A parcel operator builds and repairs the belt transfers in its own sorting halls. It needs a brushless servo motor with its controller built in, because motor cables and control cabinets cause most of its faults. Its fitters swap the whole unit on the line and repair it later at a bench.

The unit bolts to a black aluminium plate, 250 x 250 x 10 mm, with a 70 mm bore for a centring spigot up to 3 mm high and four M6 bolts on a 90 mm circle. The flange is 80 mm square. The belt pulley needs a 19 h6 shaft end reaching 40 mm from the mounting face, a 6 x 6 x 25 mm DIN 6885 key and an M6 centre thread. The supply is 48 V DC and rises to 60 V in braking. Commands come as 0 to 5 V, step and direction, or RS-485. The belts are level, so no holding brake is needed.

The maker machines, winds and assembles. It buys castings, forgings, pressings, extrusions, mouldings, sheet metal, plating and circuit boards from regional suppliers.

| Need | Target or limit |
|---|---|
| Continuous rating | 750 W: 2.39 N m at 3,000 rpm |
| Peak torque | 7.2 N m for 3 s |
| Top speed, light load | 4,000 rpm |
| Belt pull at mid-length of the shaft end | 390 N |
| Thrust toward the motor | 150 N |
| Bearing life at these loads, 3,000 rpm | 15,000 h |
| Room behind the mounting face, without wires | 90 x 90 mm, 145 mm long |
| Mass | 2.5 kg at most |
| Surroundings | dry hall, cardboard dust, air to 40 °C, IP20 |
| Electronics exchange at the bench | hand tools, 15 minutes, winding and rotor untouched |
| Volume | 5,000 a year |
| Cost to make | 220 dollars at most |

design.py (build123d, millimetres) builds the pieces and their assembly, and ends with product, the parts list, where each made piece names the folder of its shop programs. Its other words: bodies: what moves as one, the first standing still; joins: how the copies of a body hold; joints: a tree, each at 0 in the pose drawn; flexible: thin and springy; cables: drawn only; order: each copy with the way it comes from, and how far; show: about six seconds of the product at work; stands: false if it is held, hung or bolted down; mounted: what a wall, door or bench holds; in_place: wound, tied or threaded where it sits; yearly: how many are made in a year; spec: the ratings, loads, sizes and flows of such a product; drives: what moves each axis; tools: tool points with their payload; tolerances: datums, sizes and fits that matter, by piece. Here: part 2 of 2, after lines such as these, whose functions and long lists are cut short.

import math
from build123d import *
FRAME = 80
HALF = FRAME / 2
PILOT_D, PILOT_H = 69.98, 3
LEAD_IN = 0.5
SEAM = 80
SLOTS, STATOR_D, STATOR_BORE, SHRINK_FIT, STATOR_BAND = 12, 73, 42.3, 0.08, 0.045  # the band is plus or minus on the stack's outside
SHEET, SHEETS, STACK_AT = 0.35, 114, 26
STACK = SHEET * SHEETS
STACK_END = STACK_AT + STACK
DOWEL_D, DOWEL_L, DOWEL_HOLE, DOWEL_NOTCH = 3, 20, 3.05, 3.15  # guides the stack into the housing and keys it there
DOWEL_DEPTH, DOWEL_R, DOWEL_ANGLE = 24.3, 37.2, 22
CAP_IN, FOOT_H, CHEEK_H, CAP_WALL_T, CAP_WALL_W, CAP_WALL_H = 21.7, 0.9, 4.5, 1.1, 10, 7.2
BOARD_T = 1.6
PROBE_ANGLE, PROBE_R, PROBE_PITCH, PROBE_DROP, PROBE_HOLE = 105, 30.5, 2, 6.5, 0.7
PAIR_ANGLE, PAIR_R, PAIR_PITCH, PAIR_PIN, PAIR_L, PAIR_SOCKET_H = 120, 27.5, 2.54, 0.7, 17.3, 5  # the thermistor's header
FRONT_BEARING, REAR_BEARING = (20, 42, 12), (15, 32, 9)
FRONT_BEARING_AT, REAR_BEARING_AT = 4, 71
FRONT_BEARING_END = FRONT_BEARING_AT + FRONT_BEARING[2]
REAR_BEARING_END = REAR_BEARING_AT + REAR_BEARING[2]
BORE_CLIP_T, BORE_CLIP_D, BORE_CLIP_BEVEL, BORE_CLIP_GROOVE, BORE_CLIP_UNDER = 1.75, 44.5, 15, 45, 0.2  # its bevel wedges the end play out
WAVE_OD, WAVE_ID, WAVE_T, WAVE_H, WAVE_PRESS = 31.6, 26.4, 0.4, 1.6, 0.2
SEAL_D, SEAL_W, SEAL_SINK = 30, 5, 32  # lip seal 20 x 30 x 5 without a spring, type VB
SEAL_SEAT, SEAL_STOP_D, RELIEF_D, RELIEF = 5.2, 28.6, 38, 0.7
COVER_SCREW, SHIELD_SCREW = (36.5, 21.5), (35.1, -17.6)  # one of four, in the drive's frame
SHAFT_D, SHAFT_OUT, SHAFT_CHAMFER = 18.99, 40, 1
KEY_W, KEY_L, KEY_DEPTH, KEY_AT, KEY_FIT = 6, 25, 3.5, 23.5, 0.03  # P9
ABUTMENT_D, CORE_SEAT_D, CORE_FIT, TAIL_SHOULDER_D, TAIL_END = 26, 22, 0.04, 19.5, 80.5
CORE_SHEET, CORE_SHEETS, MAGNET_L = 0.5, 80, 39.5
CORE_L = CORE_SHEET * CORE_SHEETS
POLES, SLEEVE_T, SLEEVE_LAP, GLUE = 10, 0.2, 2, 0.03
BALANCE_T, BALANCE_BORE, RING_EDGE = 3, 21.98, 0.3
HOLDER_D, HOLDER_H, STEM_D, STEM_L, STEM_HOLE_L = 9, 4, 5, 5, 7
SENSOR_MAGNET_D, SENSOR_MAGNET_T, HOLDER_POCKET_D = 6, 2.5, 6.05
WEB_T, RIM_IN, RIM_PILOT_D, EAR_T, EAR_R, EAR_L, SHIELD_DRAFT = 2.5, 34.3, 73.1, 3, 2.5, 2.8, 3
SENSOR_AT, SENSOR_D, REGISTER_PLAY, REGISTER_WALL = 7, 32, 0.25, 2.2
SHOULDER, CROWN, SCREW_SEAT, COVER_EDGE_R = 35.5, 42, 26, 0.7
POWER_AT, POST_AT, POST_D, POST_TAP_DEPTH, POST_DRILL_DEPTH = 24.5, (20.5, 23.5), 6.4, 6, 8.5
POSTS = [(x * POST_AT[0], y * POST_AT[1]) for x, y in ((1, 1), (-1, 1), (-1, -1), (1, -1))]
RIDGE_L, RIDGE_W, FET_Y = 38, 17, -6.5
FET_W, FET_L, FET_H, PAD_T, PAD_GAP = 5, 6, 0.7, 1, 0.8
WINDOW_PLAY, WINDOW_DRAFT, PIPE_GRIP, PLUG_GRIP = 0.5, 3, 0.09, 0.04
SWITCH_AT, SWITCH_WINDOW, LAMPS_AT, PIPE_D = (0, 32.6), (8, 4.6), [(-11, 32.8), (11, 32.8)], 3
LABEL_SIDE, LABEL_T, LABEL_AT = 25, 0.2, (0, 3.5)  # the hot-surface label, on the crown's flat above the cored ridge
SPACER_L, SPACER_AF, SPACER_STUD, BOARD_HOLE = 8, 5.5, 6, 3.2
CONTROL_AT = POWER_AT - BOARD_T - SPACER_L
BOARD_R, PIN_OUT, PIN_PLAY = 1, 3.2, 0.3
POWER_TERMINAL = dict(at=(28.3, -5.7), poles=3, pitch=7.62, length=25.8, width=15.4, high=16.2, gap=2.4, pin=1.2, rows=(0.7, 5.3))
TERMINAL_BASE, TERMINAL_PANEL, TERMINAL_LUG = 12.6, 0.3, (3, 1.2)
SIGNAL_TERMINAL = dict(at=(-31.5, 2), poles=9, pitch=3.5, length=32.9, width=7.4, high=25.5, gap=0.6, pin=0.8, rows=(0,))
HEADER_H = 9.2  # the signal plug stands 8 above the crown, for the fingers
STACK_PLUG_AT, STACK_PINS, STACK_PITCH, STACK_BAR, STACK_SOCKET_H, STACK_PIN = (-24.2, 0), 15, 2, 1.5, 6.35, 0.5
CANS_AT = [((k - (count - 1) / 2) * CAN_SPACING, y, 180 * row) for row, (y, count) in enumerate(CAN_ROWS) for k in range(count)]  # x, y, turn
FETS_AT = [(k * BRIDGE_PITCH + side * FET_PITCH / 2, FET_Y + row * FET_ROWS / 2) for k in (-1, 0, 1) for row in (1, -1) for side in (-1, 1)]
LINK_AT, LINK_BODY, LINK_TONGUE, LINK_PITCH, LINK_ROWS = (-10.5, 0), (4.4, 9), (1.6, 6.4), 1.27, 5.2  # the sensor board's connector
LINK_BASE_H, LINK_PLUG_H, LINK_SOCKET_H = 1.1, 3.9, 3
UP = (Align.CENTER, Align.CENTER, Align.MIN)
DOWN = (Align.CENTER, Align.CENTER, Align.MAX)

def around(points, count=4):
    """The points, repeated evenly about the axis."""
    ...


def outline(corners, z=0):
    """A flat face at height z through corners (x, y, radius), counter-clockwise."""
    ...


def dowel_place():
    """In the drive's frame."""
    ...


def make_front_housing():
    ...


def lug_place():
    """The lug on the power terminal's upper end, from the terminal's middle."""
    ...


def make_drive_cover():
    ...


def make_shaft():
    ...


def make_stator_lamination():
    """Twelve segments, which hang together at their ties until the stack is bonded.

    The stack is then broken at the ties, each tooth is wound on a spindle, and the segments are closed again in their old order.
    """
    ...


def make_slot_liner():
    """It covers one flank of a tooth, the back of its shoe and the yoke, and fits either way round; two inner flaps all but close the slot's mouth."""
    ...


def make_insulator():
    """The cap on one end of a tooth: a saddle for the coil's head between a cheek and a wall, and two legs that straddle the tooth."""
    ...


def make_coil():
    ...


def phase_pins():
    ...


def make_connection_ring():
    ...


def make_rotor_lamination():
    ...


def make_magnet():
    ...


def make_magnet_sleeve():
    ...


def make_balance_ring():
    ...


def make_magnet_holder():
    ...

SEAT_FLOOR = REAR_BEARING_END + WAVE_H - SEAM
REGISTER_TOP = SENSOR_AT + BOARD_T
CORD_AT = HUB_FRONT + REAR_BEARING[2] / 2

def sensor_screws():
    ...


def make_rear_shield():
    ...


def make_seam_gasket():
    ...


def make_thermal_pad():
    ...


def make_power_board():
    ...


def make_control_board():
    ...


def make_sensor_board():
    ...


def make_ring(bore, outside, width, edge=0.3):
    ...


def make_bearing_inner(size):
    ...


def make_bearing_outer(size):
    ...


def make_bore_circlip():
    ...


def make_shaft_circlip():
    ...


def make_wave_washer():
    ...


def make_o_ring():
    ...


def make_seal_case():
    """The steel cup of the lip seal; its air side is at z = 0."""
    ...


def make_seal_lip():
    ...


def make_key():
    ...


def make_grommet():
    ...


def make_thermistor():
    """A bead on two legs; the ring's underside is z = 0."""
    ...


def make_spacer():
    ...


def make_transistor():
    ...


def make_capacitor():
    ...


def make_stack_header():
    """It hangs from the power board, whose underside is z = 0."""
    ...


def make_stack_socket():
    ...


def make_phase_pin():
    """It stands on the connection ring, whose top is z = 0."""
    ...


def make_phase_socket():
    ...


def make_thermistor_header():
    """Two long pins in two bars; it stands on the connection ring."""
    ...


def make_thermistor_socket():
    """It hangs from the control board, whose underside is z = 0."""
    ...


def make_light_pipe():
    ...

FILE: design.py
def make_warning_label():
    """A triangle; the middle of its base is the origin."""
    half = LABEL_SIDE / 2
    with BuildPart() as label:
        extrude(outline([(half, 0, 1), (0, half * math.sqrt(3), 1), (-half, 0, 1)]), amount=LABEL_T)
    return label.part


def make_screw(d, length, head_d, head_h, socket):
    """ISO 4762 with a hexagon socket, or ISO 7045 with a cross recess."""
    with BuildPart() as screw:
        Cylinder(head_d / 2, head_h, align=UP)
        fillet(screw.edges().group_by(Axis.Z)[-1], 0.1 * d if socket else 0.4 * d)
        Cylinder(d / 2, length, align=DOWN)
        chamfer(screw.edges().group_by(Axis.Z)[0], 0.12 * d)
        with BuildSketch(Plane.XY.offset(head_h)):
            if socket:
                RegularPolygon(socket / 2, 6, major_radius=False)
            else:
                Rectangle(d, 0.2 * d)
                Rectangle(0.2 * d, d)
        extrude(amount=-0.55 * head_h, mode=Mode.SUBTRACT)
    return screw.part


def pole_places(terminal):
    return [(k - (terminal["poles"] - 1) / 2) * terminal["pitch"] for k in range(terminal["poles"])]


def pole_openings(terminal, top):
    """One wire entry and one release slot a pole, and a notch between two poles."""
    width, pitch = terminal["width"], terminal["pitch"]
    with BuildPart() as openings:
        with Locations(*[(0, y + pitch / 2, top) for y in pole_places(terminal)[:-1]]):
            Box(width, terminal["gap"], 1.3, align=DOWN)
        with Locations(*[(0.15 * width, y, top) for y in pole_places(terminal)]):
            Cylinder(0.28 * pitch, 12, align=DOWN)
        with Locations(*[(-0.3 * width, y, top) for y in pole_places(terminal)]):
            Box(0.14 * width, 0.5 * pitch, 5, align=DOWN)
    return openings.part


def make_power_terminal(terminal=POWER_TERMINAL):
    """A fixed block: the wires are pushed in from the rear, and freed with a screwdriver."""
    with BuildPart() as block:
        with BuildSketch():
            RectangleRounded(terminal["width"], terminal["length"], 0.3)
        extrude(amount=terminal["high"])
        chamfer(block.edges().group_by(Axis.Z)[-1], 0.2)
        with Locations(*[(terminal["width"] / 2, y, TERMINAL_BASE) for y in pole_places(terminal)]):
            Box(2 * TERMINAL_PANEL, terminal["pitch"] - TERMINAL_PANEL, TERMINAL_BASE - 1, align=DOWN, mode=Mode.SUBTRACT)
        with Locations(lug_place()):
            Box(TERMINAL_LUG[0], 2 * TERMINAL_LUG[1], TERMINAL_BASE, align=UP)
        with Locations(*[(x, y) for x in terminal["rows"] for y in pole_places(terminal)]):
            Cylinder(terminal["pin"] / 2, PIN_OUT, align=DOWN)
        add(pole_openings(terminal, terminal["high"]), mode=Mode.SUBTRACT)
    return block.part


def make_signal_header(terminal=SIGNAL_TERMINAL):
    with BuildPart() as header:
        with BuildSketch():
            RectangleRounded(terminal["width"], terminal["length"], 0.3)
        extrude(amount=HEADER_H)
        with Locations((0, 0, HEADER_H)):
            Box(terminal["width"] - 1.6, terminal["length"] - 1.6, HEADER_H - 2, align=DOWN, mode=Mode.SUBTRACT)
        with Locations(*[(x, y) for x in terminal["rows"] for y in pole_places(terminal)]):
            Cylinder(terminal["pin"] / 2, PIN_OUT, align=DOWN)
    return header.part


def make_signal_plug(terminal=SIGNAL_TERMINAL):
    with BuildPart() as plug:
        with BuildSketch():
            RectangleRounded(terminal["width"], terminal["length"], 0.3)
        extrude(amount=terminal["high"] - HEADER_H)
        chamfer(plug.edges().group_by(Axis.Z)[-1], 0.2)
        Box(terminal["width"] - 1.6 + PLUG_GRIP, terminal["length"] - 1.6, HEADER_H - 2.2, align=DOWN)
        chamfer(plug.edges().group_by(Axis.Z)[0], LEAD_IN)
        add(pole_openings(terminal, terminal["high"] - HEADER_H), mode=Mode.SUBTRACT)
    return plug.part


def make_sensor_socket():
    """It hangs from the control board, whose underside is z = 0, with a funnel for the plug."""
    with BuildPart() as socket:
        Box(*LINK_BODY, LINK_SOCKET_H, align=DOWN)
        with Locations((0, 0, -LINK_SOCKET_H)):
            Box(*LINK_TONGUE, LINK_SOCKET_H - 0.3, align=UP, mode=Mode.SUBTRACT)
        chamfer(socket.faces().sort_by(Axis.Z)[0].inner_wires()[0].edges(), LEAD_IN)
    return socket.part


def make_sensor_plug():
    """It stands on the sensor board; its tongue floats on the contacts."""
    with BuildPart() as plug:
        Box(*LINK_BODY, LINK_BASE_H, align=UP)
        Box(*LINK_TONGUE, LINK_PLUG_H, align=UP)
        chamfer(plug.edges().group_by(Axis.Z)[-1], 0.4)
    return plug.part


MOTOR = Location(Plane((0, 0, HALF), x_dir=(0, 1, 0), z_dir=(1, 0, 0)))
DRIVE = Location(Plane((-SEAM, 0, HALF), x_dir=(0, -1, 0), z_dir=(-1, 0, 0)))
STATOR_BACK = DRIVE * Pos(0, 0, STACK_END - SEAM)
CORE_FRONT = DRIVE * Pos(0, 0, STACK_AT - SEAM)
RING, RING_TOP = STATOR_BACK * Pos(0, 0, CAP_WALL_H), STATOR_BACK * Pos(0, 0, CAP_WALL_H + BOARD_T)
POWER_FACE, POWER_BACK = DRIVE * Pos(0, 0, POWER_AT), DRIVE * Pos(0, 0, POWER_AT - BOARD_T)
CONTROL_FACE, CONTROL_BACK = DRIVE * Pos(0, 0, CONTROL_AT), DRIVE * Pos(0, 0, CONTROL_AT - BOARD_T)
SENSOR_FACE = DRIVE * Pos(0, 0, REGISTER_TOP)
OVER = Rot(0, 180, 0)
PAIR = Rot(0, 0, PAIR_ANGLE) * Pos(PAIR_R, 0)
TOOTH_MIDDLES = [STATOR_BACK * Rot(0, 0, 360 * k / SLOTS) * Pos(0, 0, -STACK / 2) * Rot(flip, 0, 0) for flip in (0, 180) for k in range(SLOTS)]

if __name__ == "__main__":
    stator_lamination, rotor_lamination, insulator, coil = make_stator_lamination(), make_rotor_lamination(), make_insulator(), make_coil()
    magnet, balance_ring, grommet, spacer = make_magnet(), make_balance_ring(), make_grommet(), make_spacer()
    transistor, capacitor, light_pipe = make_transistor(), make_capacitor(), make_light_pipe()
    slot_liner, phase_pin, phase_socket = make_slot_liner(), make_phase_pin(), make_phase_socket()
    cover_screw, shield_screw = make_screw(3, 35, 5.5, 3, 2.5), make_screw(2.5, 8, 4.5, 2.5, 2)
    board_screw, sensor_screw = make_screw(3, 6, 5.6, 2.4, 0), make_screw(2.5, 6, 5, 2.1, 0)
    assembly = Compound(children=[
        MOTOR * make_front_housing(),  # Front housing-1
        MOTOR * Pos(0, 0, -FRONT_BEARING_END) * make_bearing_outer(FRONT_BEARING),  # Front bearing outer ring-1
        MOTOR * Pos(0, 0, -FRONT_BEARING_END) * make_bearing_inner(FRONT_BEARING),  # Front bearing inner ring-1
        MOTOR * Pos(0, 0, -FRONT_BEARING_END - BORE_CLIP_T) * make_bore_circlip(),  # Bore circlip-1
        MOTOR * Pos(0, 0, -FRONT_BEARING_AT) * make_shaft_circlip(),  # Shaft circlip-1
        MOTOR * Pos(0, 0, PILOT_H - SEAL_SEAT + SEAL_W) * make_seal_case(),  # Seal case-1
        MOTOR * Pos(0, 0, PILOT_H - SEAL_SEAT + SEAL_W) * make_seal_lip(),  # Seal lip-1
        *[STATOR_BACK * Pos(0, 0, k * SHEET - STACK) * stator_lamination for k in range(SHEETS)],  # Stator lamination
        DRIVE * Pos(*dowel_place(), -DOWEL_DEPTH) * make_ring(0, DOWEL_D, DOWEL_L),  # Stator dowel-1
        *[place * slot_liner for place in TOOTH_MIDDLES],  # Slot liner
        *[place * Pos(0, 0, STACK / 2) * insulator for place in TOOTH_MIDDLES],  # Insulator
        *[STATOR_BACK * Rot(0, 0, 360 * k / SLOTS) * coil for k in range(SLOTS)],  # Coil
        RING * make_connection_ring(),  # Connection ring-1
        RING * Rot(0, 0, PROBE_ANGLE) * Pos(PROBE_R, 0) * make_thermistor(),  # Thermistor-1
        RING_TOP * PAIR * make_thermistor_header(),  # Thermistor header-1
        *[RING_TOP * Pos(x, y) * phase_pin for x, y in phase_pins()],  # Phase pin
        MOTOR * make_shaft(),  # Shaft-1
        MOTOR * Pos(SHAFT_D / 2 - KEY_DEPTH, 0, KEY_AT) * Rot(0, 90, 0) * make_key(),  # Key-1
        *[CORE_FRONT * Pos(0, 0, z) * balance_ring for z in (-BALANCE_T, CORE_L)],  # Balance ring
        *[CORE_FRONT * Pos(0, 0, k * CORE_SHEET) * rotor_lamination for k in range(CORE_SHEETS)],  # Rotor lamination
        *[CORE_FRONT * Rot(0, 0, 360 * k / POLES) * Pos(0, 0, (CORE_L - MAGNET_L) / 2) * magnet for k in range(POLES)],  # Magnet
        CORE_FRONT * Pos(0, 0, -SLEEVE_LAP) * make_magnet_sleeve(),  # Magnet sleeve-1
        MOTOR * Pos(0, 0, -REAR_BEARING_END) * make_bearing_outer(REAR_BEARING),  # Rear bearing outer ring-1
        MOTOR * Pos(0, 0, -REAR_BEARING_END) * make_bearing_inner(REAR_BEARING),  # Rear bearing inner ring-1
        DRIVE * Pos(0, 0, TAIL_END - SEAM) * make_magnet_holder(),  # Magnet holder-1
        DRIVE * Pos(0, 0, TAIL_END - SEAM + HOLDER_H - SENSOR_MAGNET_T) * make_ring(0, SENSOR_MAGNET_D, SENSOR_MAGNET_T, 0.2),  # Sensor magnet-1
        DRIVE * Pos(0, 0, SEAT_FLOOR - WAVE_H) * make_wave_washer(),  # Wave washer-1
        DRIVE * make_rear_shield(),  # Rear shield-1
        DRIVE * Pos(0, 0, CORD_AT) * make_o_ring(),  # Bearing O-ring-1
        *[DRIVE * Pos(x, y) * grommet for x, y in phase_pins()],  # Grommet
        *[DRIVE * Pos(x, y, EAR_T) * shield_screw for x, y in around([SHIELD_SCREW])],  # Shield screw
        DRIVE * Pos(0, 0, SENSOR_AT) * make_sensor_board(),  # Sensor board-1
        *[SENSOR_FACE * Pos(x, y) * sensor_screw for x, y in sensor_screws()],  # Sensor screw
        SENSOR_FACE * Pos(LINK_AT) * make_sensor_plug(),  # Sensor plug-1
        CONTROL_BACK * Pos(LINK_AT) * make_sensor_socket(),  # Sensor socket-1
        CONTROL_BACK * PAIR * make_thermistor_socket(),  # Thermistor socket-1
        DRIVE * make_seam_gasket(),  # Seam gasket-1
        DRIVE * make_drive_cover(),  # Drive cover-1
        *[DRIVE * Pos(x, y, SCREW_SEAT) * cover_screw for x, y in around([COVER_SCREW])],  # Cover screw
        *[DRIVE * Pos(x, y, SHOULDER) * light_pipe for x, y in LAMPS_AT],  # Light pipe
        DRIVE * Pos(*LABEL_AT, CROWN) * make_warning_label(),  # Warning label-1
        POWER_BACK * make_power_board(),  # Power board-1
        *[POWER_FACE * Pos(x, y) * transistor for x, y in FETS_AT],  # Transistor
        *[POWER_FACE * Location((x, y), turn) * capacitor for x, y, turn in CANS_AT],  # Bus capacitor
        POWER_FACE * Pos(0, FET_Y, FET_H) * make_thermal_pad(),  # Thermal pad-1
        POWER_FACE * Pos(POWER_TERMINAL["at"]) * make_power_terminal(),  # Power terminal-1
        POWER_FACE * Pos(SIGNAL_TERMINAL["at"]) * make_signal_header(),  # Signal header-1
        POWER_FACE * Pos(*SIGNAL_TERMINAL["at"], HEADER_H) * make_signal_plug(),  # Signal plug-1
        *[POWER_BACK * Pos(x, y) * phase_socket for x, y in phase_pins()],  # Phase socket
        POWER_BACK * Pos(STACK_PLUG_AT) * make_stack_header(),  # Stacking header-1
        CONTROL_FACE * Pos(STACK_PLUG_AT) * make_stack_socket(),  # Stacking socket-1
        *[POWER_BACK * Pos(x, y) * OVER * spacer for x, y in POSTS],  # Spacer
        CONTROL_BACK * make_control_board(),  # Control board-1
        *[CONTROL_BACK * Pos(x, y) * OVER * board_screw for x, y in POSTS],  # Board screw
    ])

FRONT, REAR = [1, 0, 0], [-1, 0, 0]


def copies(name, count):
    return [f"{name}-{k + 1}" for k in range(count)]


def put(names, way, travel):
    return {"put": names if isinstance(names, list) else [names], "from": way, "travel": travel}


STATOR_SHEETS, ROTOR_SHEETS = copies("Stator lamination", SHEETS), copies("Rotor lamination", CORE_SHEETS)
LINERS, CAPS, PINS, SOCKETS = copies("Slot liner", 2 * SLOTS), copies("Insulator", 2 * SLOTS), copies("Phase pin", 3), copies("Phase socket", 3)
COILS, MAGNETS, TRANSISTORS, CANS = copies("Coil", SLOTS), copies("Magnet", POLES), copies("Transistor", len(FETS_AT)), copies("Bus capacitor", len(CANS_AT))
SEAL = "rotary shaft seal 20 x 30 x 5, type VB, steel case, greased FKM lip without a spring"
STEEL_RING = {"material": "bearing steel", "finish": "bright steel"}
BEARING_6004 = "deep-groove ball bearing 6004-2Z C3, 20 x 42 x 12, polyurea grease for 150 C"
BEARING_6002 = "deep-groove ball bearing 6002-2Z, 15 x 32 x 9, polyurea grease for 150 C"
GREEN = {"material": "PA66", "finish": "#62c07c plastic"}
BLACK = {"material": "PA66", "finish": "black plastic"}
CONTACT = {"material": "brass", "finish": "gold"}

product = {
    "name": "80 mm brushless servo motor with built-in drive",
    "yearly": 5000,
    "pieces": {
        # The flange face, pilot rim and bores stay bright
        "Front housing": {"folder": "front_housing", "material": "aluminium A380", "finish": "#232325 paint"},
        "Drive cover": {"folder": "drive_cover", "material": "aluminium A380", "finish": "#232325 paint"},
        "Rear shield": {"folder": "rear_shield", "material": "aluminium A380", "finish": "aluminium"},
        "Shaft": {"folder": "shaft", "material": "steel C45", "finish": "bright steel"},
        "Stator lamination": {"folder": "stator_lamination", "material": "electrical steel M270-35A", "finish": "steel"},
        "Rotor lamination": {"folder": "rotor_lamination", "material": "electrical steel M400-50A", "finish": "steel"},
        "Insulator": {"folder": "insulator", "material": "PPS-GF40", "finish": "#b59a6e plastic"},
        "Slot liner": {"folder": "slot_liner", "material": "PET", "finish": "white plastic", "flexible": True},
        "Coil": {"folder": "coil", "material": "copper", "finish": "copper", "flexible": True},  # 1 m of soft enamelled wire, wound on its loose segment
        "Magnet sleeve": {"folder": "magnet_sleeve", "material": "stainless steel 304", "finish": "stainless steel"},
        "Balance ring": {"folder": "balance_ring", "material": "brass C360", "finish": "brass"},
        "Magnet holder": {"folder": "magnet_holder", "material": "brass C360", "finish": "brass"},
        "Seam gasket": {"folder": "seam_gasket", "material": "rubber NBR", "finish": "black rubber"},
        "Thermal pad": {"folder": "thermal_pad", "material": "silicone", "finish": "#8fb0cf rubber"},  # ceramic-filled, 5 W/m K
        "Connection ring": {"folder": "connection_ring", "material": "FR4", "finish": "green plastic"},
        "Sensor board": {"folder": "sensor_board", "material": "FR4", "finish": "green plastic"},
        "Control board": {"folder": "control_board", "material": "FR4", "finish": "green plastic"},
        "Power board": {"folder": "power_board", "material": "FR4", "finish": "green plastic"},
        "Magnet": {"bought": "neodymium magnet N48SH, loaf segment 10.2 x 3.5 x 39.5", "material": "neodymium", "finish": "nickel", "grams": 10},
        "Sensor magnet": {"bought": "neodymium disc magnet N35SH, 6 x 2.5, magnetised across its diameter, 150 C", "material": "neodymium", "finish": "nickel", "grams": 0.5},
        "Front bearing outer ring": {"bought": BEARING_6004, **STEEL_RING, "grams": 46},
        "Front bearing inner ring": {"bought": BEARING_6004, **STEEL_RING, "grams": 23},
        "Rear bearing outer ring": {"bought": BEARING_6002, **STEEL_RING, "grams": 20},
        "Rear bearing inner ring": {"bought": BEARING_6002, **STEEL_RING, "grams": 10},
        "Stator dowel": {"bought": "ISO2338 3x20"},
        "Bore circlip": {"bought": "bevelled bore circlip 42 x 1.75, bevel 15 degrees", "material": "spring steel", "finish": "blackened spring steel", "grams": 5.4,
                         "flexible": True},  # pliers close it to pass the stator's bore
        "Shaft circlip": {"bought": "shaft circlip DIN 471 20 x 1.2, groove 19 x 1.3", "material": "spring steel", "finish": "blackened spring steel", "grams": 1.3},
        "Wave washer": {"bought": "wave spring washer for bearing 6002, 31.6 x 26.4 x 0.4, 3 high when free, 50 N at 1.6", "material": "spring steel", "finish": "bright steel", "grams": 0.7, "flexible": True},
        "Bearing O-ring": {"bought": "O-ring 32 x 1.5, FKM", "material": "rubber FKM", "finish": "black rubber", "grams": 0.3},
        "Seal case": {"bought": SEAL, "material": "steel", "finish": "bright steel", "grams": 3.3},
        "Seal lip": {"bought": SEAL, "material": "rubber FKM", "finish": "black rubber", "grams": 1.2},
        "Key": {"bought": "parallel key DIN6885 A 6 x 6 x 25, steel C45", "material": "steel C45", "finish": "bright steel", "grams": 6.7},
        "Grommet": {"bought": "rubber grommet for a 6 mm hole, 6 x 4, 2.5 mm panel", "material": "silicone", "finish": "black rubber", "grams": 0.2, "flexible": True},
        "Thermistor": {"bought": "NTC thermistor 10 k, glass bead, 200 C", "material": "glass", "finish": "black plastic", "grams": 0.1},
        "Cover screw": {"bought": "ISO4762 M3x35"},
        "Shield screw": {"bought": "ISO4762 M2.5x8"},
        "Board screw": {"bought": "ISO7045 M3x6"},
        "Sensor screw": {"bought": "ISO7045 M2.5x6"},
        "Spacer": {"bought": "male-female hexagon standoff M3 x 8 + 6, 5.5 across flats, brass", "material": "brass", "finish": "brass", "grams": 1.8,
                   "threads": [{"male": True, "d": 3, "pitch": 0.5, "from": [0, 0, -0.75], "to": [0, 0, -SPACER_STUD]},
                               {"male": False, "d": 3, "pitch": 0.5, "from": [0, 0, SPACER_L], "to": [0, 0, SPACER_L - SPACER_STUD]}]},
        "Transistor": {"bought": "MOSFET BSC040N10NS5SC, 100 V 140 A, 5 x 6 x 0.7 package cooled from the top", "material": "epoxy", "finish": "black plastic", "grams": 0.1},
        "Bus capacitor": {"bought": "hybrid polymer capacitor 68 uF 80 V, 10 x 12.5, 2.5 A ripple, 125 C", "material": "aluminium", "finish": "aluminium", "grams": 1.5},
        "Power terminal": {"bought": "push-in terminal block, top entry, 3 poles, 7.62 mm, 6 mm2, 41 A, 120 C", **GREEN, "grams": 10},
        "Signal header": {"bought": "pluggable terminal header, 9 poles, 3.5 mm, 8 A, 120 C", **GREEN, "grams": 3},
        "Signal plug": {"bought": "push-in terminal plug, 9 poles, 3.5 mm, 1.5 mm2, 8 A, 120 C", **GREEN, "grams": 5},
        "Phase socket": {"bought": "lamella contact socket for a 4 mm pin, solder mount, 70 A lasting, 150 A for 3 s, 125 C", **CONTACT, "grams": 1.6},
        "Phase pin": {"bought": "contact pin 4 x 26, solder mount, 70 A lasting, 150 A for 3 s", **CONTACT, "grams": 2.8},
        "Stacking header": {"bought": "pin header 2x15, 2 mm pitch, straight", **BLACK, "grams": 0.9},
        "Stacking socket": {"bought": "pin header, female 2x15, 2 mm pitch, 6.35 mm high", **BLACK, "grams": 1.1},
        "Sensor socket": {"bought": "floating board-to-board socket, 8 poles, 1.27 mm, 4.7 mm stack, 0.5 A, 125 C", **BLACK, "grams": 0.2},
        "Sensor plug": {"bought": "floating board-to-board plug, 8 poles, 1.27 mm, floats 0.5 mm, 0.5 A, 125 C", **BLACK, "grams": 0.2},
        "Thermistor socket": {"bought": "pin header, female 1x2, 2.54 mm pitch, 5 mm high, 125 C", **BLACK, "grams": 0.1},
        "Thermistor header": {"bought": "stacking pin header 1x2, 2.54 mm pitch, 17.3 mm high, 160 C", **BLACK, "material": "PA46", "grams": 0.2},
        "Light pipe": {"bought": "press-in light pipe with crush ribs, 3 x 9.5", "material": "PC", "finish": "clear", "grams": 0.1},
        "Warning label": {"bought": "hot-surface warning label ISO 7010 W017, triangle of 25 a side, laminated polyester, self-adhesive, 150 C", "material": "PET",
                          "finish": "#f2c500 plastic", "grams": 0.1},
    },
    "bodies": {
        "frame": ["Front housing-1"],
        "rotor": ["Shaft-1", "Key-1", "Shaft circlip-1", "Front bearing inner ring-1", "Rear bearing inner ring-1", *copies("Balance ring", 2),
                  *ROTOR_SHEETS, *MAGNETS, "Magnet sleeve-1", "Magnet holder-1", "Sensor magnet-1"],
    },
    "joins": [
        *[[a, b, "glue"] for sheets in (STATOR_SHEETS, ROTOR_SHEETS) for a, b in zip(sheets, sheets[1:])],  # bonding varnish
        *[[sheet, "Front housing-1", "press"] for sheet in STATOR_SHEETS],  # shrunk in on the lands between the flutes, with retaining compound for 200 C
        *[[sheet, "Shaft-1", "press"] for sheet in ROTOR_SHEETS],
        *[[cap, STATOR_SHEETS[-1 if k < SLOTS else 0], "glue"] for k, cap in enumerate(CAPS)],  # impregnating resin, as for liners and coils
        *[[liner, coil, "glue"] for liner, coil in zip(LINERS, 2 * COILS)],
        *[[coil, cap, "glue"] for coil, cap in zip(COILS, CAPS)],
        *[[name, "Connection ring-1", "solder"] for name in [*COILS, *PINS, "Thermistor-1", "Thermistor header-1"]],
        *[[ring, "Shaft-1", "press"] for ring in copies("Balance ring", 2)],
        # Each magnet is also bonded to its flat on the stack, 390 mm2 over all the laminations, and drives it between two ribs
        *[[magnet, "Magnet sleeve-1", "glue"] for magnet in MAGNETS],
        *[[ring, "Magnet sleeve-1", "glue"] for ring in copies("Balance ring", 2)],
        ["Front bearing inner ring-1", "Shaft-1", "press"], ["Rear bearing inner ring-1", "Shaft-1", "press"], ["Key-1", "Shaft-1", "press"],
        ["Magnet holder-1", "Shaft-1", "glue"], ["Sensor magnet-1", "Magnet holder-1", "glue"],
        ["Front bearing outer ring-1", "Front housing-1", "press"],
        ["Bore circlip-1", "Front housing-1", "snap"], ["Shaft circlip-1", "Shaft-1", "snap"], ["Seal case-1", "Front housing-1", "press"],
        *[[grommet, "Rear shield-1", "snap"] for grommet in copies("Grommet", 3)],
        *[[pipe, "Drive cover-1", "press"] for pipe in copies("Light pipe", 2)],
        *[[part, "Power board-1", "solder"] for part in [*TRANSISTORS, *CANS, *SOCKETS, "Power terminal-1", "Signal header-1", "Stacking header-1"]],
        *[[part, "Control board-1", "solder"] for part in ["Stacking socket-1", "Sensor socket-1", "Thermistor socket-1"]],
        ["Sensor plug-1", "Sensor board-1", "solder"],
        ["Thermal pad-1", "Drive cover-1", "glue"], ["Warning label-1", "Drive cover-1", "glue"],  # self-adhesive
        ["Signal plug-1", "Signal header-1", "press"],  # held by its spring contacts and detents, and pulled by hand
    ],
    "joints": [{"name": "shaft", "type": "hinge", "on": "frame", "moves": "rotor", "at": [0, 0, HALF], "axis": FRONT}],
    # The peak is given for 3 s, and the drive holds the rms current over a minute to the rated one.
    # The rating holds on a black aluminium plate of 250 x 250 x 10: 98 W of loss, 56 of it in the copper; in air of 40 C the case reaches about 100 C, the winding 125.
    "drives": [{"joint": "shaft", "by": [STATOR_SHEETS[SHEETS // 2], "Magnet-1"], "rated": 2.39, "peak": 7.2, "speed": 24000, "brake": False}],
    "tools": [{"on": "Shaft-1", "at": [SHAFT_OUT / 2, 0, HALF], "payload_kg": 39.8}],
    # Rails:  48 V (24 to 60), 18 A, and 58 A for 3 s, from the user's supply by the power terminal; its slow 30 A fuse and emergency-stop contactor are outside.
    #         The bus capacitors charge through resistors when the contactor closes
    #         12 V, 0.2 A, from a step-down converter on the power board: gate drivers
    #         3.3 V, 0.2 A, from a second converter: amplifiers, and by the stacking header the processor, bus and angle sensor
    # Motor:  three half bridges of 100 V on the power board, by the phase sockets and pins to the connection ring
    # Angle sensor: SPI of the processor, by the sensor socket and plug
    # Winding thermistor: an analogue input, by the thermistor socket and header to the connection ring
    # Enable: an optocoupler on the signal terminal and a gate, which frees the gate drivers. Braking resistor, 2.2 ohms or more: chopper, third pole of the power terminal
    # No loose wire lies inside: the drive plugs onto the motor as its cover goes on
    "cables": [],
    "order": [
        {"group": "ring", "steps": [{"put": ["Connection ring-1"]}, put("Thermistor-1", FRONT, 10), put([*PINS, "Thermistor header-1"], REAR, 5)]},
        {"group": "stator", "steps": [
            {"put": [STATOR_SHEETS[0]]}, *[put(sheet, REAR, 2) for sheet in STATOR_SHEETS[1:]],
            put(LINERS[:SLOTS], REAR, 42), put(LINERS[SLOTS:], REAR, 42), put(CAPS[:SLOTS], REAR, 6), put(CAPS[SLOTS:], FRONT, 6), {"put": COILS, "in_place": "wound"},
            put("@ring", REAR, 10)]},  # soldered in a jig that holds its pins to the dowel's notch within 0.1
        {"group": "rotor", "steps": [
            {"put": ["Shaft-1"]}, put("Balance ring-1", REAR, 60), *[put(sheet, REAR, 57) for sheet in ROTOR_SHEETS], put(MAGNETS, REAR, 57),
            put("Balance ring-2", REAR, 18), put("Magnet sleeve-1", REAR, 59), put(["Rear bearing inner ring-1", "Rear bearing outer ring-1"], REAR, 14),
            put("Magnet holder-1", REAR, 8), put("Sensor magnet-1", REAR, 5)]},
        {"group": "shield", "steps": [
            {"put": ["Rear shield-1"]}, put(copies("Grommet", 3), REAR, 14), put("Wave washer-1", FRONT, 15), put("Bearing O-ring-1", FRONT, 8)]},
        {"group": "sensor", "steps": [{"put": ["Sensor board-1"]}, put("Sensor plug-1", REAR, 5)]},

        {"group": "power", "steps": [
            {"put": ["Power board-1"]}, put(TRANSISTORS, REAR, 5), put([*CANS, "Power terminal-1", "Signal header-1"], REAR, 8),
            put([*SOCKETS, "Stacking header-1"], FRONT, 8)]},
        {"group": "control", "steps": [{"put": ["Control board-1"]}, put("Stacking socket-1", REAR, 6), put(["Sensor socket-1", "Thermistor socket-1"], FRONT, 5)]},
        {"group": "drive", "steps": [
            {"put": ["Drive cover-1"]}, put(copies("Light pipe", 2), REAR, 16), put("Warning label-1", REAR, 5),
            put("Thermal pad-1", FRONT, 30), put("@power", FRONT, 42),
            put(copies("Spacer", 4), FRONT, 32), put("@control", FRONT, 24), put(copies("Board screw", 4), FRONT, 22)]},
        {"put": ["Front housing-1"]}, put("Stator dowel-1", REAR, 27),
        put("@stator", REAR, 64),  # the housing at 160 C, the compound on the stack; the notch meets the dowel 9 before the seat begins, and the bearing follows when it has cooled
        put(["Front bearing outer ring-1", "Front bearing inner ring-1"], REAR, 100), put("Bore circlip-1", REAR, 88),
        put("@rotor", REAR, 145), put("Shaft circlip-1", FRONT, 46), put(["Seal case-1", "Seal lip-1"], FRONT, 45),
        put("@shield", REAR, 32), put(copies("Shield screw", 4), REAR, 30),  # every screw and spacer gets medium thread locker
        put("@sensor", REAR, 18), put(copies("Sensor screw", 3), REAR, 20), put("Seam gasket-1", REAR, 23),
        put("@drive", REAR, 24), put(copies("Cover screw", 4), REAR, 52),  # the phase pins enter first and lead the cover onto the shield's rim and the small plugs
        put("Signal plug-1", REAR, 18), put("Key-1", [0, 1, 0], 8),
    ],
    "show": [{"move": {"shaft": 90}, "seconds": 0.8}, {"move": {"shaft": 270}, "seconds": 0.8},
             {"move": {"shaft": 1710}, "seconds": 2.6, "steady": True}, {"move": {"shaft": 1080}, "seconds": 1.8}],
    "stands": False,
    "mounted": ["Front housing-1"],
    "tolerances": {"Front housing": {"features": [{"at": [STATOR_D / 2, 0, -STACK_AT - STACK / 2], "size": "H7"}]},
                   "Stator lamination": {"features": [{"at": [(STATOR_D + SHRINK_FIT) / 2, 0, SHEET / 2], "size": [-STATOR_BAND, STATOR_BAND]}]}},
    "spec": {
        "size": [SHAFT_OUT + SEAM + POWER_AT + SIGNAL_TERMINAL["high"], FRAME, FRAME],
        "grams": 2150,
        "volts": 48, "watts": 750, "ip": 20,
        "mates": [["Front housing-1", "PCD 90"], ["Shaft-1", "M6"]],
        "loads": [{"on": "Shaft-1", "newtons": 390, "way": [0, 0, -1], "at": [SHAFT_OUT / 2, 0, HALF]},
                  {"on": "Shaft-1", "newtons": 150, "way": REAR, "at": [SHAFT_OUT, 0, HALF]}, {"joint": "shaft", "newton_metres": 7.2}],
    },
}
